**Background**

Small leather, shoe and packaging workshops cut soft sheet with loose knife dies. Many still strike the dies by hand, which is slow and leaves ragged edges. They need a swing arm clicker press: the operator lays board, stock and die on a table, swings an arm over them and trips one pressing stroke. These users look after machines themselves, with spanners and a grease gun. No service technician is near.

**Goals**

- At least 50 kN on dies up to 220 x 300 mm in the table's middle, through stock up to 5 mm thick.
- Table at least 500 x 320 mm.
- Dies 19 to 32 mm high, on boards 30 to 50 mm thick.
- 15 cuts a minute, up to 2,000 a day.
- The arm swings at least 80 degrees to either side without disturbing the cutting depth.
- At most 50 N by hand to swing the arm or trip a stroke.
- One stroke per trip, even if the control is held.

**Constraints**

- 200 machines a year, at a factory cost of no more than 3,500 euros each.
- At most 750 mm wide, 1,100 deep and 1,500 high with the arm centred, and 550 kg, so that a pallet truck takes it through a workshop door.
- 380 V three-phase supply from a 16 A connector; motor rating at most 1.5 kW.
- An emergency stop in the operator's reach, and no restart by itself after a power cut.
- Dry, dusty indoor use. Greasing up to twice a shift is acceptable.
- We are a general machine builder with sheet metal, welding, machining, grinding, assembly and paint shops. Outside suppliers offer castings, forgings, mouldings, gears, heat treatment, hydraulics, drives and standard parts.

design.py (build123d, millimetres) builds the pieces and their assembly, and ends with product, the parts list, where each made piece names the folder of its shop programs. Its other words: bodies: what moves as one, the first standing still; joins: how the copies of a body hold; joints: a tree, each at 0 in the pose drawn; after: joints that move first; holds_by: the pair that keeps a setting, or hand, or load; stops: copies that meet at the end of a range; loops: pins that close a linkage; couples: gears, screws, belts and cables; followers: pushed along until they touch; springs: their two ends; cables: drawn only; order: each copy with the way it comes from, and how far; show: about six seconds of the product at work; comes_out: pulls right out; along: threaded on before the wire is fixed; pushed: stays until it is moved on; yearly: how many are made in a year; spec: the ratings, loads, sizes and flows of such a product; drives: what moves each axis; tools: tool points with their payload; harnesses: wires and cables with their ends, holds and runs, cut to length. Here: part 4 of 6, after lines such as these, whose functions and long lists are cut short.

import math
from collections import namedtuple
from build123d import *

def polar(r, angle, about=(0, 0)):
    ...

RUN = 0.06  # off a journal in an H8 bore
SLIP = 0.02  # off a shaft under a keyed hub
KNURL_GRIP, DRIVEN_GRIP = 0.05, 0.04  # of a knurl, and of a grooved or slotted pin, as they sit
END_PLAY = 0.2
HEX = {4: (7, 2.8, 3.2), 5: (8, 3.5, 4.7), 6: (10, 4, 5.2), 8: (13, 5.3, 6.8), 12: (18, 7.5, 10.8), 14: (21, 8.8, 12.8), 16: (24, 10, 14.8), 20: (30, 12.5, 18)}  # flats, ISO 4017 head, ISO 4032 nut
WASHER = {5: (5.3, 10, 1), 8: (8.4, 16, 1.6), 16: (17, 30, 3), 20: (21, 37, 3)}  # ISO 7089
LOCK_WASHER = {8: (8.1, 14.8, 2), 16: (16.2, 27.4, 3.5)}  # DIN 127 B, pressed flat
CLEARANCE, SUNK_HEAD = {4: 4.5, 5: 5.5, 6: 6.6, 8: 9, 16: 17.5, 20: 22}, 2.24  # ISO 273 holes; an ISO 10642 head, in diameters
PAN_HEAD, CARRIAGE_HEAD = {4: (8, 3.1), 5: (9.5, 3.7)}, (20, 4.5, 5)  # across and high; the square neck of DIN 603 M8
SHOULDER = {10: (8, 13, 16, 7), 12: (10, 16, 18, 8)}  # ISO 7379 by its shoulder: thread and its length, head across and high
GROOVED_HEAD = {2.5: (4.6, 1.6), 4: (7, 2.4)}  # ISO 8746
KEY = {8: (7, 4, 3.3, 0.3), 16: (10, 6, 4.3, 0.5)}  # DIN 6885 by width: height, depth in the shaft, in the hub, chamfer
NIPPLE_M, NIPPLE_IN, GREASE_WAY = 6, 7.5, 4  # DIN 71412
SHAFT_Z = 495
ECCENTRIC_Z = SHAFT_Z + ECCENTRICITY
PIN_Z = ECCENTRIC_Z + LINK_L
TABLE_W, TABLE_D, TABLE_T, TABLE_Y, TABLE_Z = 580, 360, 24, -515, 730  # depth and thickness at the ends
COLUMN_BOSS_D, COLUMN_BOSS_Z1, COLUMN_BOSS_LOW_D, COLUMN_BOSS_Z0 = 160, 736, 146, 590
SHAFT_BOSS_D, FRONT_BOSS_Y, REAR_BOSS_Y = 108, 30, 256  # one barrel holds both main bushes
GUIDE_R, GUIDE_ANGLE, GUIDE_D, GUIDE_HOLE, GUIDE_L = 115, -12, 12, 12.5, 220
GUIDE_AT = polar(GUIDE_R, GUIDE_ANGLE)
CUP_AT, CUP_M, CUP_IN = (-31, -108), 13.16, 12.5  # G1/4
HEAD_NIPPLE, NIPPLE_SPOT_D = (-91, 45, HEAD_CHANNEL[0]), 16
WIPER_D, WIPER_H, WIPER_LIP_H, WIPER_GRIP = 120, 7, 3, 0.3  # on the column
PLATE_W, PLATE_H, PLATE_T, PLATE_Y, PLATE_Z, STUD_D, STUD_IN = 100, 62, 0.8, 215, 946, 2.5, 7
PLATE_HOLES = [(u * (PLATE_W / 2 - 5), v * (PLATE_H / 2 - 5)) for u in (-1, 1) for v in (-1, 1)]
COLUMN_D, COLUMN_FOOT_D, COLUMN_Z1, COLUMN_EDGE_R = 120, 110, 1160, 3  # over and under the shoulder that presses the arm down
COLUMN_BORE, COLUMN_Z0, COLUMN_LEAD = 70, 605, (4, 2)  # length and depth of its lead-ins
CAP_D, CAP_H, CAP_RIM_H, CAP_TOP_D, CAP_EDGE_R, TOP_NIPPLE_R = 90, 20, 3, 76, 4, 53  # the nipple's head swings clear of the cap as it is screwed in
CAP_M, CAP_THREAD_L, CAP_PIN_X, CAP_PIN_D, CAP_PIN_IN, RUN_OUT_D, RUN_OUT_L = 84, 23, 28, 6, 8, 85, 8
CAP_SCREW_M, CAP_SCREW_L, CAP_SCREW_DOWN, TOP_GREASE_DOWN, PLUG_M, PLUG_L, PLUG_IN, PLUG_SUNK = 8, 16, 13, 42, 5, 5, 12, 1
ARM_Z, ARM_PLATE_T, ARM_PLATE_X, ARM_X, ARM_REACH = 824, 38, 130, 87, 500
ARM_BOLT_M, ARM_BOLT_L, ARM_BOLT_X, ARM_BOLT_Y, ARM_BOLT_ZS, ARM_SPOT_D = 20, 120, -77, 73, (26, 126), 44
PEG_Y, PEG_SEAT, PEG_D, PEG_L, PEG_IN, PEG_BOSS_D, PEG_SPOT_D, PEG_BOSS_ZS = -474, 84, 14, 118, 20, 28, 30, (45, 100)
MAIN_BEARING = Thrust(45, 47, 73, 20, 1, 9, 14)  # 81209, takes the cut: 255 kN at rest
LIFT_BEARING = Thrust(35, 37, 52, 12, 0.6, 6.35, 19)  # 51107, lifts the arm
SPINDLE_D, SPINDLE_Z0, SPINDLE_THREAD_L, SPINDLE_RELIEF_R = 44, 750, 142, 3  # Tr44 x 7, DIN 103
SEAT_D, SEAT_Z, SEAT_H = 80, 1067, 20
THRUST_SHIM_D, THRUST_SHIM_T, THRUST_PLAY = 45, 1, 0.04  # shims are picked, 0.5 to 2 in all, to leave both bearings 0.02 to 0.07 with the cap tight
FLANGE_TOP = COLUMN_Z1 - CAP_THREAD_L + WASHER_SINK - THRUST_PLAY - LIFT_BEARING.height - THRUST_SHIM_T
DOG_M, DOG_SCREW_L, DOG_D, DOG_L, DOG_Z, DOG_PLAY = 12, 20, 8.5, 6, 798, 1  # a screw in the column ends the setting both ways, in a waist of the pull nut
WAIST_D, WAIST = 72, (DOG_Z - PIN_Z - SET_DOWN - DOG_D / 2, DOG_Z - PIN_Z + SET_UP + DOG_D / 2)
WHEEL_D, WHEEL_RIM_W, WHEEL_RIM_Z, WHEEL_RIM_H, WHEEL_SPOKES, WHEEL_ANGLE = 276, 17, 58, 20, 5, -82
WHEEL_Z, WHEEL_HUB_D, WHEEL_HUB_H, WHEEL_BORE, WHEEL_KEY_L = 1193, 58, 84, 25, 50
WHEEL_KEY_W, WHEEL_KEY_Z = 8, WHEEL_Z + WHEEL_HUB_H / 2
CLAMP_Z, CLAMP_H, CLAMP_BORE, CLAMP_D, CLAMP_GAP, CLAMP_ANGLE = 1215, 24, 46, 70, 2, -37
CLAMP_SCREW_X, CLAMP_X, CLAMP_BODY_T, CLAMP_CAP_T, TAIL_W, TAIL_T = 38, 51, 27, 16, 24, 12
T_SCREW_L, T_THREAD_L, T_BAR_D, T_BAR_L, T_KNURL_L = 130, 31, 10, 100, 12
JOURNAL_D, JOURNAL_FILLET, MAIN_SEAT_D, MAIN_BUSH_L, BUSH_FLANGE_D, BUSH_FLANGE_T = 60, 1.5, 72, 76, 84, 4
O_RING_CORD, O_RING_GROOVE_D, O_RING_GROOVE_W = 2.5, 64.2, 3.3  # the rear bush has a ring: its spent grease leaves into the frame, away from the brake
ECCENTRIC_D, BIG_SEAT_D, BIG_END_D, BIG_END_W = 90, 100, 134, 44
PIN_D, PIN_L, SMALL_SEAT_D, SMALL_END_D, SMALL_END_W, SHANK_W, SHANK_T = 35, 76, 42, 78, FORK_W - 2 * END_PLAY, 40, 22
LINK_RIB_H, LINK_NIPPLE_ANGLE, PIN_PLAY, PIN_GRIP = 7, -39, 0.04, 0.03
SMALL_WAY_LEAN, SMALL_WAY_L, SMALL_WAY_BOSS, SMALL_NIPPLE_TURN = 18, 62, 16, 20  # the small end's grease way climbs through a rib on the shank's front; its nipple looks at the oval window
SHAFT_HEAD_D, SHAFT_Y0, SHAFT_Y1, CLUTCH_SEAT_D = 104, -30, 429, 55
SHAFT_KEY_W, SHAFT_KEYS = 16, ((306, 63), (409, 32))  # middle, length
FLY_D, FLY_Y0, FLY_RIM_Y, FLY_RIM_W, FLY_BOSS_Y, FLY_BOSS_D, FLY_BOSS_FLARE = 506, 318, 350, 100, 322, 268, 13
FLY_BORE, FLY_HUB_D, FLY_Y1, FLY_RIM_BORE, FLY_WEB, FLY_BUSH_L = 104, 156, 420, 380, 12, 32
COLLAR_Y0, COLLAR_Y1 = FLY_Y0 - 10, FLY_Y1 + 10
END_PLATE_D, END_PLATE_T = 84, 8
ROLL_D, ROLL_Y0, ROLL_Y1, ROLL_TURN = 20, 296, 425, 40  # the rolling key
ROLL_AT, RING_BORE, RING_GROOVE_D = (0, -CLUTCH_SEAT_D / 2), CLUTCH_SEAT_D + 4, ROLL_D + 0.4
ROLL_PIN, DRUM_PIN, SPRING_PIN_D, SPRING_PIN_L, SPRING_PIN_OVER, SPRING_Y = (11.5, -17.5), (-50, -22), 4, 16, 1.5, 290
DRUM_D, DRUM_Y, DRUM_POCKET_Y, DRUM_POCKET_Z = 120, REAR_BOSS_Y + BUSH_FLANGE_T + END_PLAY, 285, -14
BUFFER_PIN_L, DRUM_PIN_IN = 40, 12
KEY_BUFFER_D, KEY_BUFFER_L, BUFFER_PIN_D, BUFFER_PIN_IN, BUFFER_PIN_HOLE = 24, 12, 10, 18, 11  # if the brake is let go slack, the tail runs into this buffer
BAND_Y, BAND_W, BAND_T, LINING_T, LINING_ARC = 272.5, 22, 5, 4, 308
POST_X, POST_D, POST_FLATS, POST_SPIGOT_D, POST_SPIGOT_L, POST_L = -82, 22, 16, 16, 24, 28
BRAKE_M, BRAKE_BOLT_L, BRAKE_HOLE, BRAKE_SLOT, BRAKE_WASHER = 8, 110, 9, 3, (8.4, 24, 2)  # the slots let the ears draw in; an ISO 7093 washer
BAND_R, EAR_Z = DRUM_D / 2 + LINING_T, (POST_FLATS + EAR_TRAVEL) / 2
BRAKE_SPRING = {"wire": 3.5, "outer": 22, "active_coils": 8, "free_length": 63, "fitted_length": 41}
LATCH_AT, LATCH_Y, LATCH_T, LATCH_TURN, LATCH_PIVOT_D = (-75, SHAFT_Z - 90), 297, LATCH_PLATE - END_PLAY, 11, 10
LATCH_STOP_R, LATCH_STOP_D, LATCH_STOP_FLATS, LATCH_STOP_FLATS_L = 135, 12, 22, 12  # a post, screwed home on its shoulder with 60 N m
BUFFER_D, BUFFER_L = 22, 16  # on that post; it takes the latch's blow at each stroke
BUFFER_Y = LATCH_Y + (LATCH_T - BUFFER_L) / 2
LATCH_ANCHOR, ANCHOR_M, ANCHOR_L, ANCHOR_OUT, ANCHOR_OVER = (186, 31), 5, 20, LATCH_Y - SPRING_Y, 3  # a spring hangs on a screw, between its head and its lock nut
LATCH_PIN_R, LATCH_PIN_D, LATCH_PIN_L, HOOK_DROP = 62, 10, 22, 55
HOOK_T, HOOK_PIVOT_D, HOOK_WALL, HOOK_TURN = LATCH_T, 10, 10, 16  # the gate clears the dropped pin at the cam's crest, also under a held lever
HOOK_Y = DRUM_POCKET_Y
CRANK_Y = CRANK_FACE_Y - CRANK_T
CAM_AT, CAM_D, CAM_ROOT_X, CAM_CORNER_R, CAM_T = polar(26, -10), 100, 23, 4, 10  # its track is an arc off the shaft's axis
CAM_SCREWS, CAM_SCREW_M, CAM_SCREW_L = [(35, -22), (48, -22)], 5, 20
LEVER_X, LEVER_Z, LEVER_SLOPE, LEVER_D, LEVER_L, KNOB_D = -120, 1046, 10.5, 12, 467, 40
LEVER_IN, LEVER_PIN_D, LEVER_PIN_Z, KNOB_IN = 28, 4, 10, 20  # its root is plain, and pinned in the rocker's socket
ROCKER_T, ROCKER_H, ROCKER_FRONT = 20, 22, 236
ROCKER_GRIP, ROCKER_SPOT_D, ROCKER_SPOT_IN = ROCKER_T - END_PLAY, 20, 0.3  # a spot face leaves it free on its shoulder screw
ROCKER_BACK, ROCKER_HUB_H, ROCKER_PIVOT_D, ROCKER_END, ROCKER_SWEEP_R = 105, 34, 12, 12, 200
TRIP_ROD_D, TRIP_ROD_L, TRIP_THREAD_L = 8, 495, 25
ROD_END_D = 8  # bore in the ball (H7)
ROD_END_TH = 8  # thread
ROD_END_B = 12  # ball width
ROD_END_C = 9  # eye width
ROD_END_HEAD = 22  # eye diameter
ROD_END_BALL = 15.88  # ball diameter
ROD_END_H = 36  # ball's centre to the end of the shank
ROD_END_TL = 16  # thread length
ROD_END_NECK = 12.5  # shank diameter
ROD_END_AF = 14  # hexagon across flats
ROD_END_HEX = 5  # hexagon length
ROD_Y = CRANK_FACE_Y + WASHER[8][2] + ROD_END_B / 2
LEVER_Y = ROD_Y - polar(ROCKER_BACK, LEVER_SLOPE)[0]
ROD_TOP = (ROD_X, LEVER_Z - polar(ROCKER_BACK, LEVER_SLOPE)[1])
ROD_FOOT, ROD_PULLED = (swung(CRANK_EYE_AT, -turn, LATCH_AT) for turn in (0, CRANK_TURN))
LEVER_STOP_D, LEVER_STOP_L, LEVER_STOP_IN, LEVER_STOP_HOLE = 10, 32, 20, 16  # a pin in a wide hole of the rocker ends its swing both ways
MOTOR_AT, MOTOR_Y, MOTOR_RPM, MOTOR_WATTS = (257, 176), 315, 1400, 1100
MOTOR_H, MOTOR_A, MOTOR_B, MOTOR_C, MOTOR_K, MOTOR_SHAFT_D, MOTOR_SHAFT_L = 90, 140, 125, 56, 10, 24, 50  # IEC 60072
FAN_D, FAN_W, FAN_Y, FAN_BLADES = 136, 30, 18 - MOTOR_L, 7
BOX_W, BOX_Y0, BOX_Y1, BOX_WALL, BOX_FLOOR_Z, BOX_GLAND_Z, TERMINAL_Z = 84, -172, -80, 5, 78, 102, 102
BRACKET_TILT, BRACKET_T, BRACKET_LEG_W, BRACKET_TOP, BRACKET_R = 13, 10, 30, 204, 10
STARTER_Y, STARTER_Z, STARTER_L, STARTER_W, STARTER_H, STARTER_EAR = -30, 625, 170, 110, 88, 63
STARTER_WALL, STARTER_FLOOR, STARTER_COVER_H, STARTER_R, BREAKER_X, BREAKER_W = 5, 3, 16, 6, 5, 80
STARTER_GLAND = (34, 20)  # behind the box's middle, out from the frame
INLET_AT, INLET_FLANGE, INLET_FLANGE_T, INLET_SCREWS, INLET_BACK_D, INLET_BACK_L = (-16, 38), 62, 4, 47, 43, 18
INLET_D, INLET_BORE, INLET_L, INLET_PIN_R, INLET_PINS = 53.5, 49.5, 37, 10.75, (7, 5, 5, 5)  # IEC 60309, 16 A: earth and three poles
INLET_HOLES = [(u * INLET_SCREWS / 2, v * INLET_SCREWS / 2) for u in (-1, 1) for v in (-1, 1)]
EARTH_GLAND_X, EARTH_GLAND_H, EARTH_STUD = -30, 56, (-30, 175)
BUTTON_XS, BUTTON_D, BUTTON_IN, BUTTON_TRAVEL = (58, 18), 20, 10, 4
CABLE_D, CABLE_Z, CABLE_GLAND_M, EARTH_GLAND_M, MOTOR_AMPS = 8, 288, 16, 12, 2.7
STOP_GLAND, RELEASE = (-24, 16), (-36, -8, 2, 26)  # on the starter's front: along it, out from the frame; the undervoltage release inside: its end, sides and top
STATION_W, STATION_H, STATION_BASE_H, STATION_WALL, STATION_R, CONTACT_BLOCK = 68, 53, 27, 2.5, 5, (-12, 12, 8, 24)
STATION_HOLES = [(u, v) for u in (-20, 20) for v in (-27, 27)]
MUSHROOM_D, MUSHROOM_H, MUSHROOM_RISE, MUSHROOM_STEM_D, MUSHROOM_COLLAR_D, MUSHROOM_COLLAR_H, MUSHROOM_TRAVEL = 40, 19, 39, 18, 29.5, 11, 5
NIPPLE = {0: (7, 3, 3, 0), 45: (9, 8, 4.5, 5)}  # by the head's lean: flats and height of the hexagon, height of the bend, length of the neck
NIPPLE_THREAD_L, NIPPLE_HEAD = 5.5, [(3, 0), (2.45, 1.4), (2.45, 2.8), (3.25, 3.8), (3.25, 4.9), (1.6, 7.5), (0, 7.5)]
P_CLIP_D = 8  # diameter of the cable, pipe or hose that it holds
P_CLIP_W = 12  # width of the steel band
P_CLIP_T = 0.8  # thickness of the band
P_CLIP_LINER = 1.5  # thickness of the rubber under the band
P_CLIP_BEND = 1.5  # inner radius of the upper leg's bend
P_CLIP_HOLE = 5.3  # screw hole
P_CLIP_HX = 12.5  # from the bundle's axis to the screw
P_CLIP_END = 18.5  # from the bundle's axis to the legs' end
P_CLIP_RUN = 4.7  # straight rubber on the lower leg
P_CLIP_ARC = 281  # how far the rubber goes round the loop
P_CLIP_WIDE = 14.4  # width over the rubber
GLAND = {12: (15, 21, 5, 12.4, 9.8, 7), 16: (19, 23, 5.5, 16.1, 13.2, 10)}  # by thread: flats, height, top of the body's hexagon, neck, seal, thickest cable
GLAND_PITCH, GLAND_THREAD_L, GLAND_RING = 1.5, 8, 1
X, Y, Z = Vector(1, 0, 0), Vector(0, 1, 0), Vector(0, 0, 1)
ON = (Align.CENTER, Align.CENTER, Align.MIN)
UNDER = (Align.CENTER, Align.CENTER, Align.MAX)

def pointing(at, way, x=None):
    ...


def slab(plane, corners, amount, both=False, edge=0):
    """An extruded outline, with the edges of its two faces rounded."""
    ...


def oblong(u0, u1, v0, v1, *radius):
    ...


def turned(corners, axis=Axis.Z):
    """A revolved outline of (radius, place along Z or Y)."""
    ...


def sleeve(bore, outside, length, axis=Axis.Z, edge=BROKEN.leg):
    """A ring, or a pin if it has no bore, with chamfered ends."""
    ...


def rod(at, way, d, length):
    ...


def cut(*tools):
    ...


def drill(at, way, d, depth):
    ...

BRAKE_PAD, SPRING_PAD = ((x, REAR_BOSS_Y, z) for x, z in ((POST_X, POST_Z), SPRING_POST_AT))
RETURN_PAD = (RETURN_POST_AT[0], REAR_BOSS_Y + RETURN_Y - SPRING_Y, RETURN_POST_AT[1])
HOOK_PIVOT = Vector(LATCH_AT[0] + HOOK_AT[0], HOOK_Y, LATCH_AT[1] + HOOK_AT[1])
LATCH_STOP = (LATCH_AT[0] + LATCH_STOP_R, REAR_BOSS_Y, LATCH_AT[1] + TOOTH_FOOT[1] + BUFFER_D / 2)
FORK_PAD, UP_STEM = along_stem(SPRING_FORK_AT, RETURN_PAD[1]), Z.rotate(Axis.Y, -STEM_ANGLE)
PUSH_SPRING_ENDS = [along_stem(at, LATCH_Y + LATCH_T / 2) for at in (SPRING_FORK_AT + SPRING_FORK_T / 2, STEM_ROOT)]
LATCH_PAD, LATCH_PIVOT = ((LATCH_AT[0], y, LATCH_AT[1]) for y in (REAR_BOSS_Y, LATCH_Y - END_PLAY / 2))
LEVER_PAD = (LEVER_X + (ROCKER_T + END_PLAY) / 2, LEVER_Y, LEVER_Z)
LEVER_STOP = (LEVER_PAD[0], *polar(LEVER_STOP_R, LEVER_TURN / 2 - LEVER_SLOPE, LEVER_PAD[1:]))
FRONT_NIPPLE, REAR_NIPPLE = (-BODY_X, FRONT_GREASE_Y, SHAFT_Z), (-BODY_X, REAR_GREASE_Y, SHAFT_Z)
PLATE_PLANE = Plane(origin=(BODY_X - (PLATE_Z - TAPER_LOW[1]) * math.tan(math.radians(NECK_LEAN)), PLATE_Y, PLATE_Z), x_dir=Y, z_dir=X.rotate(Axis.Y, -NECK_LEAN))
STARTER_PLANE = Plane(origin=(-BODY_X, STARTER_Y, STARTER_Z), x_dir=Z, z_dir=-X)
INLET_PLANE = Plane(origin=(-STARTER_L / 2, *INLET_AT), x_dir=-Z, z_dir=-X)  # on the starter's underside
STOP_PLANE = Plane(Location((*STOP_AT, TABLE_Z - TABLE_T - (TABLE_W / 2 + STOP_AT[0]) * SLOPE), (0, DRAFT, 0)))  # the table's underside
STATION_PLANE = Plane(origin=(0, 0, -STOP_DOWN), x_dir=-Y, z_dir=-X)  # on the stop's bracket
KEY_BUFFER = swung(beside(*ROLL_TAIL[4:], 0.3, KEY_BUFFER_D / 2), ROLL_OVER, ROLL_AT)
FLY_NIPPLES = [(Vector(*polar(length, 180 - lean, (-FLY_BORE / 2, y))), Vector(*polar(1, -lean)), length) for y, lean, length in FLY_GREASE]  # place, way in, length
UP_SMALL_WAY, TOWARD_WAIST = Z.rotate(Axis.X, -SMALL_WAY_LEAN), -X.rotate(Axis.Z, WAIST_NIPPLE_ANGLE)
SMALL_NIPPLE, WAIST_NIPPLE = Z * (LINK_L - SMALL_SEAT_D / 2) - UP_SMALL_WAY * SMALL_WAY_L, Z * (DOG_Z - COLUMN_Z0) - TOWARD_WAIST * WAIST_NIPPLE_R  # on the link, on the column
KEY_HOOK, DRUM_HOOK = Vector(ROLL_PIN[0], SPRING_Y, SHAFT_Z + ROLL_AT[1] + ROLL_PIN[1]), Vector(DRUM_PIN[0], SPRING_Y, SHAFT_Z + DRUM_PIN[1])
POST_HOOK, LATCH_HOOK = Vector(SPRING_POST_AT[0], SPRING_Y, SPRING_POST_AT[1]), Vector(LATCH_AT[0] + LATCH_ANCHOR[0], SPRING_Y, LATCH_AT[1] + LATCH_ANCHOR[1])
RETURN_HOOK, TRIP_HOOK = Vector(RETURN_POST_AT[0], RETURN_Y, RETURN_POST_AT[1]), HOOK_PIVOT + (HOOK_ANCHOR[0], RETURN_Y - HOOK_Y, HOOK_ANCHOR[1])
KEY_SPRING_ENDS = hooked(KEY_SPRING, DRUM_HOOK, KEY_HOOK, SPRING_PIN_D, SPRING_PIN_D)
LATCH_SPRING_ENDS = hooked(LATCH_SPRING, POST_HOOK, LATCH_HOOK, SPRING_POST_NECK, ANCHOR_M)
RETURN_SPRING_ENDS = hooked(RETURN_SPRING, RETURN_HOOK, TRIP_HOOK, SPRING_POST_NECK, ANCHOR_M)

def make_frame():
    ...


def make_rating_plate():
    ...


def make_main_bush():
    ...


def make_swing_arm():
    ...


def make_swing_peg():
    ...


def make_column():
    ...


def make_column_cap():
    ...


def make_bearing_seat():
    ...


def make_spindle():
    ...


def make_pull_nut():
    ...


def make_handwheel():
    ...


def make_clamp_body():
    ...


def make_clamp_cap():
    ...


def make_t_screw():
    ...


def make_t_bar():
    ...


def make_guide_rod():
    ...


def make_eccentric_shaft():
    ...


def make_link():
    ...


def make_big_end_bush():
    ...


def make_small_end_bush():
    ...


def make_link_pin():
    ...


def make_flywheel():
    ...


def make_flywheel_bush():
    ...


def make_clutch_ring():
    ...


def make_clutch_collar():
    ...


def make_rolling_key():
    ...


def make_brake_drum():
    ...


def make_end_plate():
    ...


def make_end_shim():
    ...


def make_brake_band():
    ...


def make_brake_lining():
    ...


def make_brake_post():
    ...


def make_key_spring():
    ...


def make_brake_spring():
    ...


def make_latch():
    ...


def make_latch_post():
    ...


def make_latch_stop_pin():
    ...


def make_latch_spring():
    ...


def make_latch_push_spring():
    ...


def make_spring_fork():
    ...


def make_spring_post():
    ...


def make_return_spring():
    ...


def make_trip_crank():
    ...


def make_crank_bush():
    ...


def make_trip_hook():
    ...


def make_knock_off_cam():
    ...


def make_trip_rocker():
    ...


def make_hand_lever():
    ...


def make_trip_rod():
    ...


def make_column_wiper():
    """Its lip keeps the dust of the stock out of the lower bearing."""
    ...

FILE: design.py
def make_motor_fan():
    bore, hub, tip = MOTOR_SHAFT_D / 2 + 0.5, MOTOR_SHAFT_D / 2 + 7, FAN_D / 2
    with BuildPart() as fan:
        add(turned([(bore, 0), (hub, 0), (hub, FAN_W - 2), (tip - 10, FAN_W - 2), (tip - 10, FAN_W), (bore, FAN_W)], Axis.Y))
        with BuildSketch(Plane.XZ), PolarLocations((hub + tip - 1) / 2, FAN_BLADES):
            Rectangle(tip - hub + 1, 2.5)
        extrude(amount=-FAN_W)
    return fan.part


def starter_plan(inset=0):
    x, y = STARTER_L / 2 - inset, STARTER_W / 2 - inset
    return oblong(-x, x, -y, y, STARTER_R - inset / 2)


def make_starter_box():
    top = STARTER_H - STARTER_COVER_H
    with BuildPart() as box:
        add(slab(Plane.XY, starter_plan(), top))
        add(slab(Plane.XY, oblong(-9, 9, -STARTER_EAR - 7, STARTER_EAR + 7, STARTER_R), STARTER_FLOOR))
        cut(slab(Plane.XY.offset(STARTER_FLOOR), starter_plan(STARTER_WALL), top))
        add(slab(Plane.XY, oblong(BREAKER_X, STARTER_L / 2 - 2 * STARTER_WALL, -BREAKER_W / 2, BREAKER_W / 2), top - 3))  # the breaker
        add(slab(Plane.XY, oblong(RELEASE[0], BREAKER_X, *RELEASE[1:3]), RELEASE[3]))
        drill((STOP_GLAND[0], -STARTER_W / 2, STOP_GLAND[1]), Y, CABLE_GLAND_M, STARTER_WALL)
        for y in (-STARTER_EAR, STARTER_EAR):
            drill((0, y, 0), Z, CLEARANCE[5], STARTER_FLOOR)
        drill((-STARTER_L / 2, *STARTER_GLAND), X, CABLE_GLAND_M, STARTER_WALL)
        drill((EARTH_GLAND_X, STARTER_W / 2, EARTH_GLAND_H), -Y, EARTH_GLAND_M, STARTER_WALL)
        for at, d in [((0, 0), INLET_BACK_D + 1), *[(at, CLEARANCE[4]) for at in INLET_HOLES]]:
            drill(INLET_PLANE.from_local_coords(at), X, d, STARTER_WALL)
    return box.part


def make_mains_plug():
    with BuildPart() as inlet:
        with BuildSketch():
            RectangleRounded(INLET_FLANGE, INLET_FLANGE, STARTER_R)
            with Locations(*INLET_HOLES):
                Circle(CLEARANCE[4] / 2, mode=Mode.SUBTRACT)
        extrude(amount=INLET_FLANGE_T)
        Cylinder(INLET_BACK_D / 2, INLET_BACK_L, align=UNDER)  # it holds the terminals
        with Locations((0, 0, INLET_FLANGE_T - 1)):
            add(sleeve(INLET_BORE, INLET_D, INLET_L + 1))
        for k, d in enumerate(INLET_PINS):
            with Locations((*polar(INLET_PIN_R, 90 * k), INLET_FLANGE_T - 2)):
                add(sleeve(0, d, INLET_L + 1, edge=1))
    return inlet.part


def make_starter_cover():
    with BuildPart() as cover:
        add(slab(Plane.XY, starter_plan(), STARTER_COVER_H))
        fillet(cover.faces().sort_by(Axis.Z)[-1].edges(), 3)
        with Locations((0, 0, STARTER_COVER_H)), GridLocations(STARTER_L - 16, STARTER_W - 16, 2, 2):
            add(pan_head(4))
        for x in BUTTON_XS:
            drill((x, 0, STARTER_COVER_H), -Z, BUTTON_D + END_PLAY, BUTTON_IN + BUTTON_TRAVEL)
    return cover.part


def make_stop_button():
    r = BUTTON_D / 2
    return turned([(0, -BUTTON_IN), (r, -BUTTON_IN), (r, 8), (2 * r, 8), (2 * r, 17, 6), (0, 19)])


def make_start_button():
    return turned([(0, -BUTTON_IN), (BUTTON_D / 2, -BUTTON_IN), (BUTTON_D / 2, 7, 2), (0, 7)])


def station_plan(inset=0):
    half = STATION_W / 2 - inset
    return oblong(-half, half, -half, half, STATION_R - inset / 2)


def make_emergency_stop_base():
    with BuildPart() as base:
        add(slab(Plane.XY, station_plan(), STATION_BASE_H))
        cut(slab(Plane.XY.offset(STATION_WALL), station_plan(STATION_WALL), STATION_BASE_H))
        add(slab(Plane.XY, oblong(*CONTACT_BLOCK), STATION_BASE_H))
        add(slab(Plane.XY, oblong(*CONTACT_BLOCK[:2], -STATION_W / 2, STARTER_WALL - STATION_W / 2), STATION_BASE_H))  # the wall is thicker round the entry
        drill((0, -STATION_W / 2, STATION_BASE_H / 2), Y, CABLE_GLAND_M, STARTER_WALL)
        for at in STATION_HOLES:
            drill((*at, 0), Z, CLEARANCE[4], STATION_WALL)
    return base.part


def make_emergency_stop_lid():
    plane, height = Plane.XY.offset(STATION_BASE_H), STATION_H - STATION_BASE_H
    with BuildPart() as lid:
        add(slab(plane, station_plan(), height))
        fillet(lid.faces().sort_by(Axis.Z)[-1].edges(), 2)
        cut(slab(plane, station_plan(STATION_WALL), height - STATION_WALL))
        with Locations((0, 0, STATION_H - 1)):
            add(sleeve(0, MUSHROOM_COLLAR_D, MUSHROOM_COLLAR_H + 1))
            with GridLocations(STATION_W - 14, STATION_W - 14, 2, 2):
                add(pan_head(4))
        drill((0, 0, STATION_H), Z, MUSHROOM_STEM_D + END_PLAY, MUSHROOM_COLLAR_H)
    return lid.part


def make_emergency_stop_button():
    stem, r, top = MUSHROOM_STEM_D / 2, MUSHROOM_D / 2, MUSHROOM_RISE
    return turned([(0, MUSHROOM_TRAVEL), (stem, MUSHROOM_TRAVEL), (stem, top - MUSHROOM_H), (r, top - MUSHROOM_H, 1.5), (r, top, MUSHROOM_H / 2), (0, top)])


def hexagon(flats, height):
    with BuildPart() as part:
        add(turned([(0, 0), (flats / 2, 0), (0.6 * flats, 0.06 * flats), (0.6 * flats, height - 0.06 * flats), (flats / 2, height), (0, height)]))
        with BuildSketch():
            RegularPolygon(flats / 2 + 0.001, 6, major_radius=False)
        extrude(amount=height, mode=Mode.INTERSECT)
    return part.part


def hex_bolt(d, length):
    with BuildPart() as bolt:
        add(hexagon(*HEX[d][:2]))
        add(shank(d, length))
    return bolt.part


def hex_nut(d, height=None, insert=0):
    with BuildPart() as nut:
        add(hexagon(HEX[d][0], height or HEX[d][2]))
        if insert:
            Cylinder(0.46 * HEX[d][0], HEX[d][2] + insert, align=ON)
        Hole(d / 2)
    return nut.part


def flat_ring(bore, outside, height):
    with BuildPart() as ring:
        Cylinder(outside / 2, height, align=ON)
        Hole(bore / 2)
    return ring.part


def washer(d):
    return flat_ring(*WASHER[d])


def make_o_ring():
    with BuildPart() as ring:
        Torus((JOURNAL_D - RUN + O_RING_GROOVE_D) / 4, O_RING_CORD / 2)
    return ring.part


def lock_washer(d):
    bore, outside, height = LOCK_WASHER[d]
    with BuildPart() as ring:
        Cylinder(outside / 2, height, align=ON)
        Hole(bore / 2)
        Box(outside, height / 2, height, align=(Align.MIN, Align.CENTER, Align.MIN), mode=Mode.SUBTRACT)
    return ring.part


def socket(z, flats, depth):
    with BuildSketch(Plane.XY.offset(z), mode=Mode.PRIVATE) as hollow:
        RegularPolygon(flats / 2, 6, major_radius=False)
    extrude(hollow.sketch, amount=-depth, mode=Mode.SUBTRACT)

def set_screw(d, length):
    with BuildPart() as screw:
        add(shank(d, length))
        socket(0, d / 2, 4)
    return screw.part


def dog_screw():
    with BuildPart() as screw:  # ISO 4028
        add([set_screw(DOG_M, DOG_SCREW_L - DOG_L), rod((0, 0, -DOG_SCREW_L), Z, DOG_D, DOG_L)])
    return screw.part


def pan_head(d):
    """ISO 7045, with its cross recess."""
    across, high = PAN_HEAD[d]
    with BuildPart() as head:
        add(turned([(0, 0), (across / 2, 0), (across / 2, high, 0.4 * d), (0, high)]))
        with Locations((0, 0, high)):
            Box(across / 2, 1, 1.2 * high, mode=Mode.SUBTRACT)
            Box(1, across / 2, 1.2 * high, mode=Mode.SUBTRACT)
    return head.part


def shank(d, length):
    return turned([(0, 0), (d / 2, 0), (d / 2, 0.6 - length), (d / 2 - 0.6, -length), (0, -length)])


def pan_screw(d, length):
    with BuildPart() as screw:
        add([pan_head(d), shank(d, length)])
    return screw.part


def sunk_screw(d, length):
    with BuildPart() as screw:  # ISO 10642
        Cone(0, SUNK_HEAD * d / 2, SUNK_HEAD * d / 2, align=UNDER)
        add(shank(d, length))
        socket(0, round(0.6 * d), 0.4 * d)
    return screw.part


def cap_screw(d, length):
    with BuildPart() as screw:  # ISO 4762
        add([sleeve(0, 1.5 * d + 1, d, edge=0.1 * d), shank(d, length)])
        socket(d, 0.8 * d, 0.55 * d)
    return screw.part


def carriage_bolt(d, length):
    head, high, neck = CARRIAGE_HEAD
    dome = (head ** 2 / 4 + high ** 2) / (2 * high)
    with BuildPart() as bolt:  # DIN 603
        with Locations((0, 0, high - dome)):
            Sphere(dome)
        split(bisect_by=Plane.XY)
        Box(d, d, neck, align=UNDER)
        with Locations((0, 0, -neck)):
            add(shank(d, length - neck))
    return bolt.part


def shoulder_screw(d, grip):
    (thread, thread_l, head, high), r, length = SHOULDER[d], (d - PIN_PLAY) / 2, grip + END_PLAY
    with BuildPart() as screw:  # ISO 7379; the shoulder seats on z = 0
        add([shank(thread, thread_l), turned([(0, 0), (r, 0), (r, length), (head / 2, length), (head / 2, length + high, 1), (0, length + high)])])
        socket(length + high, d / 2, 0.6 * high)
    return screw.part


def parallel_key(width, length):
    with BuildPart() as key:
        with BuildSketch():
            SlotOverall(length, width)
        extrude(amount=KEY[width][0])
        chamfer(key.faces().filter_by(Plane.XY).edges(), KEY[width][3])
    return key.part


def thrust_washer(size, bore, outside, grooved):
    groove = 0.52 * size.d
    with BuildPart() as ring:
        add(flat_ring(bore, outside, (size.height - (0.55 if grooved else 1) * size.d) / 2))
        fillet(ring.edges().filter_by(GeomType.CIRCLE).group_by(Axis.Z)[0], size.corner)
        if grooved:
            with Locations((0, 0, (size.height - size.d) / 2 + groove - SLIP)):
                Torus((size.bore + size.outside) / 4, groove, mode=Mode.SUBTRACT)
    return ring.part


def housing_washer(size, grooved=False):
    return thrust_washer(size, size.clear, size.outside, grooved)


def caged_balls(size):
    track, cage = (size.bore + size.outside) / 4, 0.58 * size.d
    with BuildPart() as balls:
        Cylinder(track + cage, 0.35 * size.d)
        Hole(track - cage)
        with PolarLocations(track, size.count):
            Sphere(size.d / 2)
    return Pos(0, 0, size.height / 2) * balls.part


def caged_rollers(size):
    with BuildPart() as rollers:
        Cylinder((size.outside - END_PLAY) / 2, 0.7 * size.d)
        Hole((size.bore + END_PLAY) / 2)  # the spindle guides the cage
        with PolarLocations((size.bore + size.outside) / 4, size.count):
            Cylinder(size.d / 2, size.d, rotation=(0, 90, 0))
    return Pos(0, 0, size.height / 2) * rollers.part


def shaft_washer(size, grooved=False):
    return Location((0, 0, size.height), (180, 0, 0)) * thrust_washer(size, size.bore, size.outside - 0.2, grooved)


def make_rod_end():
    with BuildPart() as body:
        with Locations(Location((0, 0, 0), (90, 0, 0))):
            Cylinder(ROD_END_HEAD / 2, ROD_END_C)
        fillet(body.edges().filter_by(GeomType.CIRCLE), ROD_END_C * 0.15)
        with Locations((0, 0, -ROD_END_H)):
            Cylinder(ROD_END_NECK / 2, ROD_END_H - ROD_END_BALL / 4 - ROD_END_HEAD / 4, align=(Align.CENTER, Align.CENTER, Align.MIN))
        with BuildSketch(Plane.XY.offset(-ROD_END_H)):
            RegularPolygon(ROD_END_AF / 2, 6, major_radius=False)
        extrude(amount=ROD_END_HEX)
        with Locations((0, 0, -ROD_END_H)):
            Cylinder(ROD_END_TH / 2, ROD_END_TL, align=(Align.CENTER, Align.CENTER, Align.MIN), mode=Mode.SUBTRACT)  # tapped
        with Locations(Location((0, ROD_END_C / 2, 0), (90, 0, 0)), Location((0, -ROD_END_C / 2, 0), (90, 0, 0))):
            Cylinder(ROD_END_BALL * 0.35 + ROD_END_HEAD * 0.15, ROD_END_C * 0.1, mode=Mode.SUBTRACT)  # the race lies a little below the eye's faces
        Sphere(ROD_END_BALL / 2 + 0.03, mode=Mode.SUBTRACT)
    return body.part


def make_rod_end_ball():
    with BuildPart() as ball:
        Sphere(ROD_END_BALL / 2)
        Box(ROD_END_BALL, ROD_END_B, ROD_END_BALL, mode=Mode.INTERSECT)
        with Locations(Location((0, 0, 0), (90, 0, 0))):
            Cylinder(ROD_END_D / 2, ROD_END_B, mode=Mode.SUBTRACT)
    return ball.part


def make_ball_knob():
    with BuildPart() as ball:  # DIN 319
        with Locations((0, 0, KNOB_D / 2 - 3)):
            Sphere(KNOB_D / 2)
        split(bisect_by=Plane.XY)
        drill((0, 0, 0), Z, LEVER_D, KNOB_IN + 2)
    return ball.part


def grease_nipple(lean):
    flats, high, bend, neck = NIPPLE[lean]
    head = Location((0, 0, bend), (0, lean, 0))
    with BuildPart() as nipple:
        add(shank(NIPPLE_M, NIPPLE_THREAD_L))
        with BuildSketch():
            RegularPolygon(flats / 2, 6, major_radius=False, rotation=30)
        extrude(amount=high)
        add(head * turned([(0, 0), *[(3, 0)] * bool(neck), *[(r, neck + z) for r, z in NIPPLE_HEAD]]))
        with Locations(head * Pos(0, 0, neck + NIPPLE_HEAD[-1][1])):
            Cylinder(1, 1, mode=Mode.SUBTRACT)
            with Locations((0, 0, -0.9)):
                Sphere(0.9)  # the ball that closes it
        drill((0, 0, -NIPPLE_THREAD_L), Z, 2.5, NIPPLE_THREAD_L + bend)
    return nipple.part


def make_grease_cup():
    with BuildPart() as cup:  # DIN 3411, G1/4
        add(hexagon(17, 5))
        add(turned([(0, -10), (CUP_M / 2, -10), (CUP_M / 2, 4), (17, 5), (17, 7), (19, 7), (19, 14), (20, 14), (20, 19, 1), (0, 21)]))
        with BuildSketch(Plane.XY.offset(14)), PolarLocations(20.4, 30):
            Circle(1)
        extrude(amount=8, mode=Mode.SUBTRACT)  # the cap's milled edge
        cut(turned([(0, -10), (2, -10), (2, 7), (15.5, 8), (15.5, 17), (0, 17)]))
    return cup.part


def grooved_pin(d, length):
    (head, high), r = GROOVED_HEAD[d], (d + DRIVEN_GRIP) / 2
    return turned([(0, -length), (r - 0.3, -length), (r, 0.6 - length), (r, 0), (head / 2, 0), (head / 2, high, 0.9 * high), (0, high)])  # ISO 8746, as driven


def slotted_pin(d, length):
    with BuildPart() as pin:  # ISO 8752, as driven
        add(sleeve(0.6 * d, d + DRIVEN_GRIP, length, edge=0.2))
        Box(d, 0.1 * d, length, align=(Align.MIN, Align.CENTER, Align.MIN), mode=Mode.SUBTRACT)
    return pin.part


def gland_body(d):
    flats, height, hex_top, neck, seal, cable = GLAND[d]
    r, bore, top, end = d / 2, cable / 2 + 0.4, 0.66 * height, GLAND_RING - GLAND_THREAD_L
    with BuildPart() as body:
        with Locations((0, 0, GLAND_RING)):
            add(hexagon(flats, hex_top - GLAND_RING))
        add(turned([(0, end), (r - 0.7, end), (r, end + 0.7), (r, hex_top - 1), (neck / 2, hex_top - 1), (neck / 2, top), (0, top)]))  # entry thread, and neck for the dome nut
        cut(turned([(0, end), (bore, end), (bore, hex_top), (seal / 2, hex_top), (seal / 2, top), (0, top)]))
    return body.part


def gland_seal(d):
    flats, height, hex_top, _, outside, cable = GLAND[d]
    r, bore = outside / 2 - 0.05, cable / 2
    with BuildPart() as seal:
        add(turned([(bore, hex_top), (r, hex_top), (r, 0.7 * height), (bore + 0.6, 0.93 * height), (bore, 0.93 * height)]))
        add(turned(oblong(d / 2 + 0.1, flats / 2, 0, GLAND_RING)))  # the sealing ring under the hexagon
    return seal.part


def gland_dome_nut(d):
    flats, height, hex_top, neck, seal, cable = GLAND[d]
    low, mouth, r = hex_top + 1, cable / 2 + 0.7, neck / 2 + 0.05
    with BuildPart() as nut:
        with Locations((0, 0, low)):
            add(hexagon(flats, 0.64 * height - low))
        add(turned([(0, low), (0.48 * flats, low), (0.48 * flats, 0.85 * height, 5), (mouth + 0.8, height), (0, height)]))
        cut(turned([(0, low), (r, low), (r, 0.67 * height), (seal / 2, 0.7 * height + 0.1), (mouth, 0.93 * height), (mouth, height), (0, height)]))  # thread, then the cone that squeezes the seal
    return nut.part


def make_p_clip_band():
    r, b = P_CLIP_D / 2 + P_CLIP_LINER + P_CLIP_T / 2, P_CLIP_BEND + P_CLIP_T / 2  # to the middle of the band: the loop, the upper leg's bend
    zl, zu = r + P_CLIP_T / 2, 1.5 * P_CLIP_T + 0.2
    fall = math.asin((zl - zu - b) / (r + b))
    xb = (r + b) * math.cos(fall)
    deg = math.degrees(fall)
    with BuildPart() as band:
        with BuildLine(Plane.XZ) as path:
            Line((P_CLIP_END, P_CLIP_T / 2), (0, P_CLIP_T / 2))
            CenterArc((0, zl), r, -90, -270 - deg)
            CenterArc((xb, zu + b), b, 180 - deg, 90 + deg)
            Line((xb, zu), (P_CLIP_END, zu))
        with BuildSketch(Plane(origin=(P_CLIP_END, 0, P_CLIP_T / 2), x_dir=(0, 1, 0), z_dir=(-1, 0, 0))):
            Rectangle(P_CLIP_W, P_CLIP_T)
        sweep(path=path.line)
        with Locations((P_CLIP_HX, 0)):
            Cylinder(P_CLIP_HOLE / 2, 10, mode=Mode.SUBTRACT)
        fillet(band.edges().filter_by(Axis.Z).group_by(Axis.X)[-1], 0.4 * P_CLIP_W)  # the legs' rounded ends
    return band.part


def make_p_clip_liner():
    r = P_CLIP_D / 2 + P_CLIP_LINER  # the band's inside
    zl = r + P_CLIP_T
    with BuildPart() as liner:
        with BuildSketch(Plane.YZ) as channel:  # a channel that grips the band's edges
            with Locations((0, (P_CLIP_T + P_CLIP_LINER - 0.8) / 2)):
                Rectangle(P_CLIP_WIDE, P_CLIP_T + P_CLIP_LINER + 0.8)
            with Locations((0, P_CLIP_T / 2)):
                Rectangle(P_CLIP_W + 0.1, P_CLIP_T + 0.1, mode=Mode.SUBTRACT)
            with Locations((0, -0.5)):
                Rectangle(P_CLIP_W - 4, 1.2, mode=Mode.SUBTRACT)
        extrude(amount=P_CLIP_RUN)
        revolve(channel.sketch, axis=Axis((0, 0, zl), (0, 1, 0)), revolution_arc=P_CLIP_ARC)
        split(bisect_by=Plane.XY)  # the screw presses the lips flat on the face below
    return liner.part


# ---------------------------------------------------------------- places

MOTOR = Location((MOTOR_AT[0], MOTOR_Y, MOTOR_AT[1]), (0, -BRACKET_TILT, 0))
CLAMP = Location((0, 0, CLAMP_Z), (0, 0, CLAMP_ANGLE))
WHEEL = Location((0, 0, 0), (0, 0, WHEEL_ANGLE))
ROCKER = Location((LEVER_X, LEVER_Y, LEVER_Z), (-LEVER_SLOPE, 0, 0))
ROD_EYES = [Vector(x, ROD_Y, z) for x, z in (ROD_TOP, ROD_FOOT)]
UP_ROD = (ROD_EYES[0] - ROD_EYES[1]).normalized()
ROD_ENDS = [pointing(ROD_EYES[0], UP_ROD, Y), pointing(ROD_EYES[1], -UP_ROD, Y.cross(UP_ROD))]
ROD_BOLTS = [pointing(ROD_EYES[0], -X), pointing(ROD_EYES[1], Y)]
STARTER = STARTER_PLANE.location
INLET = STARTER * INLET_PLANE.location
CAP_FACE = -CLAMP_GAP / 2 - CLAMP_CAP_T
T_SCREW = CLAMP * pointing((CLAMP_SCREW_X, CAP_FACE, 0), -Y, Z)
STATION = STOP_PLANE.location * STATION_PLANE.location
GLANDS = [STARTER * pointing((-STARTER_L / 2, *STARTER_GLAND), -X), MOTOR * pointing((0, BOX_Y1, BOX_GLAND_Z), Y),
          STARTER * pointing((STOP_GLAND[0], -STARTER_W / 2, STOP_GLAND[1]), -Y), STATION * pointing((0, -STATION_W / 2, STATION_BASE_H / 2), -Y)]
EARTH_GLAND = STARTER * pointing((EARTH_GLAND_X, STARTER_W / 2, EARTH_GLAND_H), Y)
EAR_TOP = SHAFT_Z + EAR_Z + BAND_T
SPRING_TOP = EAR_TOP + BRAKE_SPRING["fitted_length"]
MAIN_THRUST, LIFT_THRUST = Location((0, 0, SEAT_Z + SEAT_H)), pointing((0, 0, FLANGE_TOP + THRUST_SHIM_T + LIFT_BEARING.height), -Z)
NIPPLES = [Location((0, 0, ECCENTRIC_Z), (0, -LINK_NIPPLE_ANGLE, 0)) * pointing((BIG_END_D / 2, 0, 0), X),
           pointing(FRONT_NIPPLE, -X), pointing(REAR_NIPPLE, -X), *[Pos(0, FLY_Y0, SHAFT_Z) * pointing(at, -into, Z.cross(into)) for at, into, _ in FLY_NIPPLES],
           pointing(HEAD_NIPPLE, -X), pointing(WAIST_NIPPLE + COLUMN_Z0 * Z, -TOWARD_WAIST)]


def on_shaft(y, x=0, z=0, turn=(0, 0, 0)):
    return Location((x, y, SHAFT_Z + z), turn)


def hung(a, b):
    return pointing(a, b - a, Y.cross(b - a))


def point(place, *at):
    return tuple((place * Pos(*at)).position)


def way(place, axis):
    return (place * Pos(axis)).position - place.position


if __name__ == "__main__":
    main_bush, flywheel_bush, collar, nipple = make_main_bush(), make_flywheel_bush(), make_clutch_collar(), grease_nipple(0)
    nut_8, nut_12, washer_8, lock_16 = hex_nut(8, insert=2.4), hex_nut(12), washer(8), lock_washer(16)
    stud, short_key = grooved_pin(STUD_D, STUD_IN - 1), parallel_key(SHAFT_KEY_W, SHAFT_KEYS[1][1])
    assembly = Compound(children=[
        Location() * make_frame(),  # Frame-1
        PLATE_PLANE.location * make_rating_plate(),  # Rating plate-1
        *[PLATE_PLANE.location * Pos(*at, PLATE_T) * stud for at in PLATE_HOLES],  # Drive stud
        on_shaft(FRONT_BOSS_Y) * main_bush,  # Main bush-1
        on_shaft(REAR_BOSS_Y, turn=(180, 0, 0)) * main_bush,  # Main bush-2
        on_shaft(REAR_BOSS_Y - O_RING_GROOVE_W / 2, turn=(90, 0, 0)) * make_o_ring(),  # O-ring-1
        Location((0, 0, COLUMN_BOSS_Z1 - WIPER_H)) * make_column_wiper(),  # Column wiper-1
        Location((*CUP_AT, TABLE_Z)) * make_grease_cup(),  # Grease cup-1
        *[place * nipple for place in NIPPLES],  # Grease nipple

        on_shaft(0) * make_eccentric_shaft(),  # Eccentric shaft-1
        Location((0, 0, ECCENTRIC_Z)) * make_link(),  # Link-1
        Location((0, -BIG_END_W / 2, ECCENTRIC_Z), (0, 180 - LINK_NIPPLE_ANGLE, 0)) * make_big_end_bush(),  # Big end bush-1
        Location((0, -SMALL_END_W / 2, PIN_Z), (0, -90, 0)) * make_small_end_bush(),  # Small end bush-1
        Location((0, -PIN_L / 2, PIN_Z)) * make_link_pin(),  # Link pin-1
        Location((0, 0, PIN_Z)) * make_pull_nut(),  # Pull nut-1

        Location((0, 0, COLUMN_Z0)) * make_column(),  # Column-1
        Location((0, 0, COLUMN_Z1)) * make_column_cap(),  # Column cap-1
        Location((TOP_NIPPLE_R, 0, COLUMN_Z1), (0, 0, 90)) * grease_nipple(45),  # Angled nipple-1
        pointing(SMALL_NIPPLE + ECCENTRIC_Z * Z, -UP_SMALL_WAY, X) * Rot(0, 0, SMALL_NIPPLE_TURN) * grease_nipple(45),  # Angled nipple-2
        pointing((COLUMN_D / 2 - PLUG_SUNK, 0, COLUMN_Z1 - TOP_GREASE_DOWN), X) * set_screw(PLUG_M, PLUG_L),  # Grease way plug-1
        pointing((0, WAIST_D / 2 + DOG_PLAY + DOG_SCREW_L, DOG_Z), Y) * dog_screw(),  # Height stop screw-1
        pointing((0, CAP_M / 2 + CAP_SCREW_L, COLUMN_Z1 - CAP_SCREW_DOWN), Y) * set_screw(CAP_SCREW_M, CAP_SCREW_L),  # Cap set screw-1
        Location((0, 0, SEAT_Z)) * make_bearing_seat(),  # Bearing seat-1
        MAIN_THRUST * housing_washer(MAIN_BEARING),  # Main thrust housing washer-1
        MAIN_THRUST * caged_rollers(MAIN_BEARING),  # Main thrust rollers-1
        MAIN_THRUST * shaft_washer(MAIN_BEARING),  # Main thrust shaft washer-1
        Location((0, 0, FLANGE_TOP)) * flat_ring(LIFT_BEARING.bore, THRUST_SHIM_D, THRUST_SHIM_T),  # Thrust shim-1
        LIFT_THRUST * housing_washer(LIFT_BEARING, grooved=True),  # Lift thrust housing washer-1
        LIFT_THRUST * caged_balls(LIFT_BEARING),  # Lift thrust balls-1
        LIFT_THRUST * shaft_washer(LIFT_BEARING, grooved=True),  # Lift thrust shaft washer-1
        Location((0, 0, ARM_Z)) * make_swing_arm(),  # Swing arm-1
        *[pointing((ARM_BOLT_X - WASHER[ARM_BOLT_M][2], ARM_BOLT_Y, ARM_Z + z), -X) * hex_bolt(ARM_BOLT_M, ARM_BOLT_L) for z in ARM_BOLT_ZS],  # Arm bolt
        *[pointing((ARM_BOLT_X, ARM_BOLT_Y, ARM_Z + z), -X) * washer(ARM_BOLT_M) for z in ARM_BOLT_ZS],  # Arm washer
        Location((0, PEG_Y, ARM_Z + PEG_SEAT - PEG_IN)) * make_swing_peg(),  # Swing peg-1
        Location((0, PEG_Y, ARM_Z + PEG_SEAT)) * hex_nut(PEG_D),  # Nut M14-1

        WHEEL * Pos(0, 0, SPINDLE_Z0) * make_spindle(),  # Spindle-1
        WHEEL * Pos(0, 0, WHEEL_Z) * make_handwheel(),  # Handwheel-1
        WHEEL * pointing((WHEEL_BORE / 2 - KEY[WHEEL_KEY_W][1], 0, WHEEL_KEY_Z), X, Z) * parallel_key(WHEEL_KEY_W, WHEEL_KEY_L),  # Handwheel key-1
        Location((0, 0, WHEEL_Z + WHEEL_HUB_H)) * washer(16),  # Washer M16-1
        Location((0, 0, WHEEL_Z + WHEEL_HUB_H + WASHER[16][2])) * lock_16,  # Lock washer M16-1
        Location((0, 0, WHEEL_Z + WHEEL_HUB_H + WASHER[16][2] + LOCK_WASHER[16][2])) * hex_nut(16),  # Nut M16-1
        CLAMP * make_clamp_body(),  # Clamp body-1
        CLAMP * make_clamp_cap(),  # Clamp cap-1
        CLAMP * pointing((-CLAMP_SCREW_X, CAP_FACE, 0), -Y, X) * hex_bolt(12, 30),  # Clamp bolt-1
        T_SCREW * make_t_screw(),  # T-screw-1
        T_SCREW * pointing((-T_BAR_L / 2, 0, T_SCREW_L), X) * make_t_bar(),  # T-bar-1
        Location((*GUIDE_AT, CLAMP_Z - CLAMP_H / 2 + TAIL_T - GUIDE_L)) * make_guide_rod(),  # Guide rod-1
        pointing((*GUIDE_AT, CLAMP_Z - CLAMP_H / 2), -Z) * nut_12,  # Nut M12-1

        on_shaft(FLY_Y0) * make_flywheel(),  # Flywheel-1
        *[on_shaft(y) * flywheel_bush for y in (FLY_Y0, FLY_Y1 - FLY_BUSH_L)],  # Flywheel bush
        on_shaft(FLY_Y0 + FLY_BUSH_L) * make_clutch_ring(),  # Clutch ring-1
        on_shaft((FLY_Y0 + FLY_Y1) / 2, 0, FLY_BORE / 2 - KEY[SHAFT_KEY_W][1], (0, 0, 90)) * short_key,  # Short key-1
        on_shaft(SHAFT_KEYS[1][0], 0, CLUTCH_SEAT_D / 2 - KEY[SHAFT_KEY_W][1], (0, 0, 90)) * short_key,  # Short key-2
        on_shaft(SHAFT_KEYS[0][0], 0, CLUTCH_SEAT_D / 2 - KEY[SHAFT_KEY_W][1], (0, 0, 90)) * parallel_key(SHAFT_KEY_W, SHAFT_KEYS[0][1]),  # Long key-1
        on_shaft(COLLAR_Y0) * collar,  # Clutch collar-1
        on_shaft(COLLAR_Y1, turn=(0, 0, 180)) * collar,  # Clutch collar-2
        on_shaft(SHAFT_Y1) * make_end_shim(),  # End shim-1
        on_shaft(COLLAR_Y1) * make_end_plate(),  # End plate-1
        pointing((0, COLLAR_Y1 + END_PLATE_T, SHAFT_Z), Y) * lock_16,  # Lock washer M16-2
        pointing((0, COLLAR_Y1 + END_PLATE_T + LOCK_WASHER[16][2], SHAFT_Z), Y) * hex_bolt(16, 35),  # End bolt-1
        on_shaft(ROLL_Y0, *ROLL_AT) * make_rolling_key(),  # Rolling key-1
        *[pointing(at + out * SPRING_PIN_OVER, out) * grooved_pin(SPRING_PIN_D, SPRING_PIN_L) for at, out in ((KEY_HOOK, -Y), (DRUM_HOOK, Y))],  # Spring pin
        on_shaft(DRUM_POCKET_Y - BUFFER_PIN_IN, *KEY_BUFFER) * sleeve(0, BUFFER_PIN_D, BUFFER_PIN_L, Axis.Y, edge=1),  # Buffer pin-1
        on_shaft(DRUM_POCKET_Y + CAM_T, *KEY_BUFFER) * sleeve(BUFFER_PIN_D, KEY_BUFFER_D, KEY_BUFFER_L, Axis.Y),  # Key buffer-1
        hung(*KEY_SPRING_ENDS) * make_key_spring(),  # Key spring-1
        on_shaft(DRUM_Y) * make_brake_drum(),  # Brake drum-1
        on_shaft(DRUM_POCKET_Y) * make_knock_off_cam(),  # Knock-off cam-1
        *[pointing((x, DRUM_POCKET_Y + CAM_T, SHAFT_Z + z), Y) * sunk_screw(CAM_SCREW_M, CAM_SCREW_L) for x, z in CAM_SCREWS],  # Cam screw
        on_shaft(BAND_Y) * make_brake_band(),  # Brake band-1
        on_shaft(BAND_Y) * make_brake_lining(),  # Brake lining-1
        Location(BRAKE_PAD) * make_brake_post(),  # Brake post-1
        pointing((POST_X, BAND_Y, SHAFT_Z - EAR_Z - BAND_T), -Z) * hex_bolt(BRAKE_M, BRAKE_BOLT_L),  # Brake bolt-1
        Location((POST_X, BAND_Y, EAR_TOP)) * make_brake_spring(),  # Brake spring-1
        Location((POST_X, BAND_Y, SPRING_TOP)) * flat_ring(*BRAKE_WASHER),  # Brake washer-1
        Location((POST_X, BAND_Y, SPRING_TOP + BRAKE_WASHER[2])) * nut_8,  # Brake nut-1

        Location((LATCH_AT[0], LATCH_Y, LATCH_AT[1])) * make_latch(),  # Latch-1
        Location(LATCH_PAD) * make_latch_post(),  # Latch post-1
        pointing(LATCH_PIVOT, Y) * shoulder_screw(LATCH_PIVOT_D, LATCH_T),  # Latch pivot-1
        hung(*LATCH_SPRING_ENDS) * make_latch_spring(),  # Latch spring-1
        *[Location(pad) * make_spring_post() for pad in (SPRING_PAD, RETURN_PAD)],  # Spring post
        pointing(FORK_PAD, UP_STEM, Y.cross(UP_STEM)) * make_spring_fork(),  # Spring fork-1
        hung(*PUSH_SPRING_ENDS) * make_latch_push_spring(),  # Latch push spring-1
        Location(LATCH_STOP) * make_latch_stop_pin(),  # Latch stop pin-1
        Location((LATCH_STOP[0], BUFFER_Y, LATCH_STOP[2])) * sleeve(LATCH_STOP_D, BUFFER_D, BUFFER_L, Axis.Y),  # Latch buffer-1
        pointing((HOOK_PIVOT.X, HOOK_Y, LATCH_AT[1]), Y) * sleeve(0, LATCH_PIN_D, LATCH_PIN_L, edge=1),  # Latch pin-1
        Location((LATCH_AT[0], CRANK_Y, LATCH_AT[1])) * make_trip_crank(),  # Trip crank-1
        Location((LATCH_AT[0], CRANK_Y, LATCH_AT[1])) * make_crank_bush(),  # Crank bush-1
        Location(HOOK_PIVOT) * make_trip_hook(),  # Trip hook-1
        pointing(HOOK_PIVOT - END_PLAY / 2 * Y, Y) * shoulder_screw(HOOK_PIVOT_D, HOOK_T),  # Latch pivot-2
        hung(*RETURN_SPRING_ENDS) * make_return_spring(),  # Return spring-1
        *[pointing(at + ANCHOR_OVER * out, out) * cap_screw(ANCHOR_M, ANCHOR_L) for at, out in ((LATCH_HOOK, -Y), (TRIP_HOOK, Y))],  # Anchor screw

        *[pointing(at - ANCHOR_OUT * out, out) * hex_nut(ANCHOR_M) for at, out in ((LATCH_HOOK, -Y), (TRIP_HOOK, Y))],  # Nut M5
        ROCKER * make_trip_rocker(),  # Trip rocker-1
        pointing(LEVER_PAD, -X) * shoulder_screw(ROCKER_PIVOT_D, ROCKER_GRIP),  # Rocker pivot-1
        pointing(Vector(LEVER_STOP) + LEVER_STOP_IN * X, -X) * sleeve(0, LEVER_STOP_D, LEVER_STOP_L, edge=1),  # Lever stop pin-1
        ROCKER * pointing((0, LEVER_IN - ROCKER_FRONT, 0), -Y, X) * make_hand_lever(),  # Hand lever-1
        ROCKER * pointing((-ROCKER_T / 2, LEVER_IN - LEVER_PIN_Z - ROCKER_FRONT, 0), X) * slotted_pin(LEVER_PIN_D, ROCKER_T),  # Lever pin-1
        ROCKER * pointing((0, LEVER_IN + KNOB_IN - ROCKER_FRONT - LEVER_L, 0), -Y) * make_ball_knob(),  # Ball knob-1
        pointing((ROD_EYES[0] + ROD_EYES[1] - UP_ROD * TRIP_ROD_L) / 2, UP_ROD) * make_trip_rod(),  # Trip rod-1
        *[place * make_rod_end() for place in ROD_ENDS],  # Rod end
        *[place * Rot(90, 0, 0) * make_rod_end_ball() for place in ROD_BOLTS],  # Rod end ball
        *[place * pointing((0, 0, -ROD_END_H), -Z) * hex_nut(TRIP_ROD_D, 4) for place in ROD_ENDS],  # Thin nut M8
        *[place * pointing((0, 0, -ROD_END_B / 2), -Z) * washer_8 for place in ROD_BOLTS],  # Washer M8
        *[place * Pos(0, 0, ROD_END_B / 2) * lock_washer(8) for place in ROD_BOLTS],  # Lock washer M8
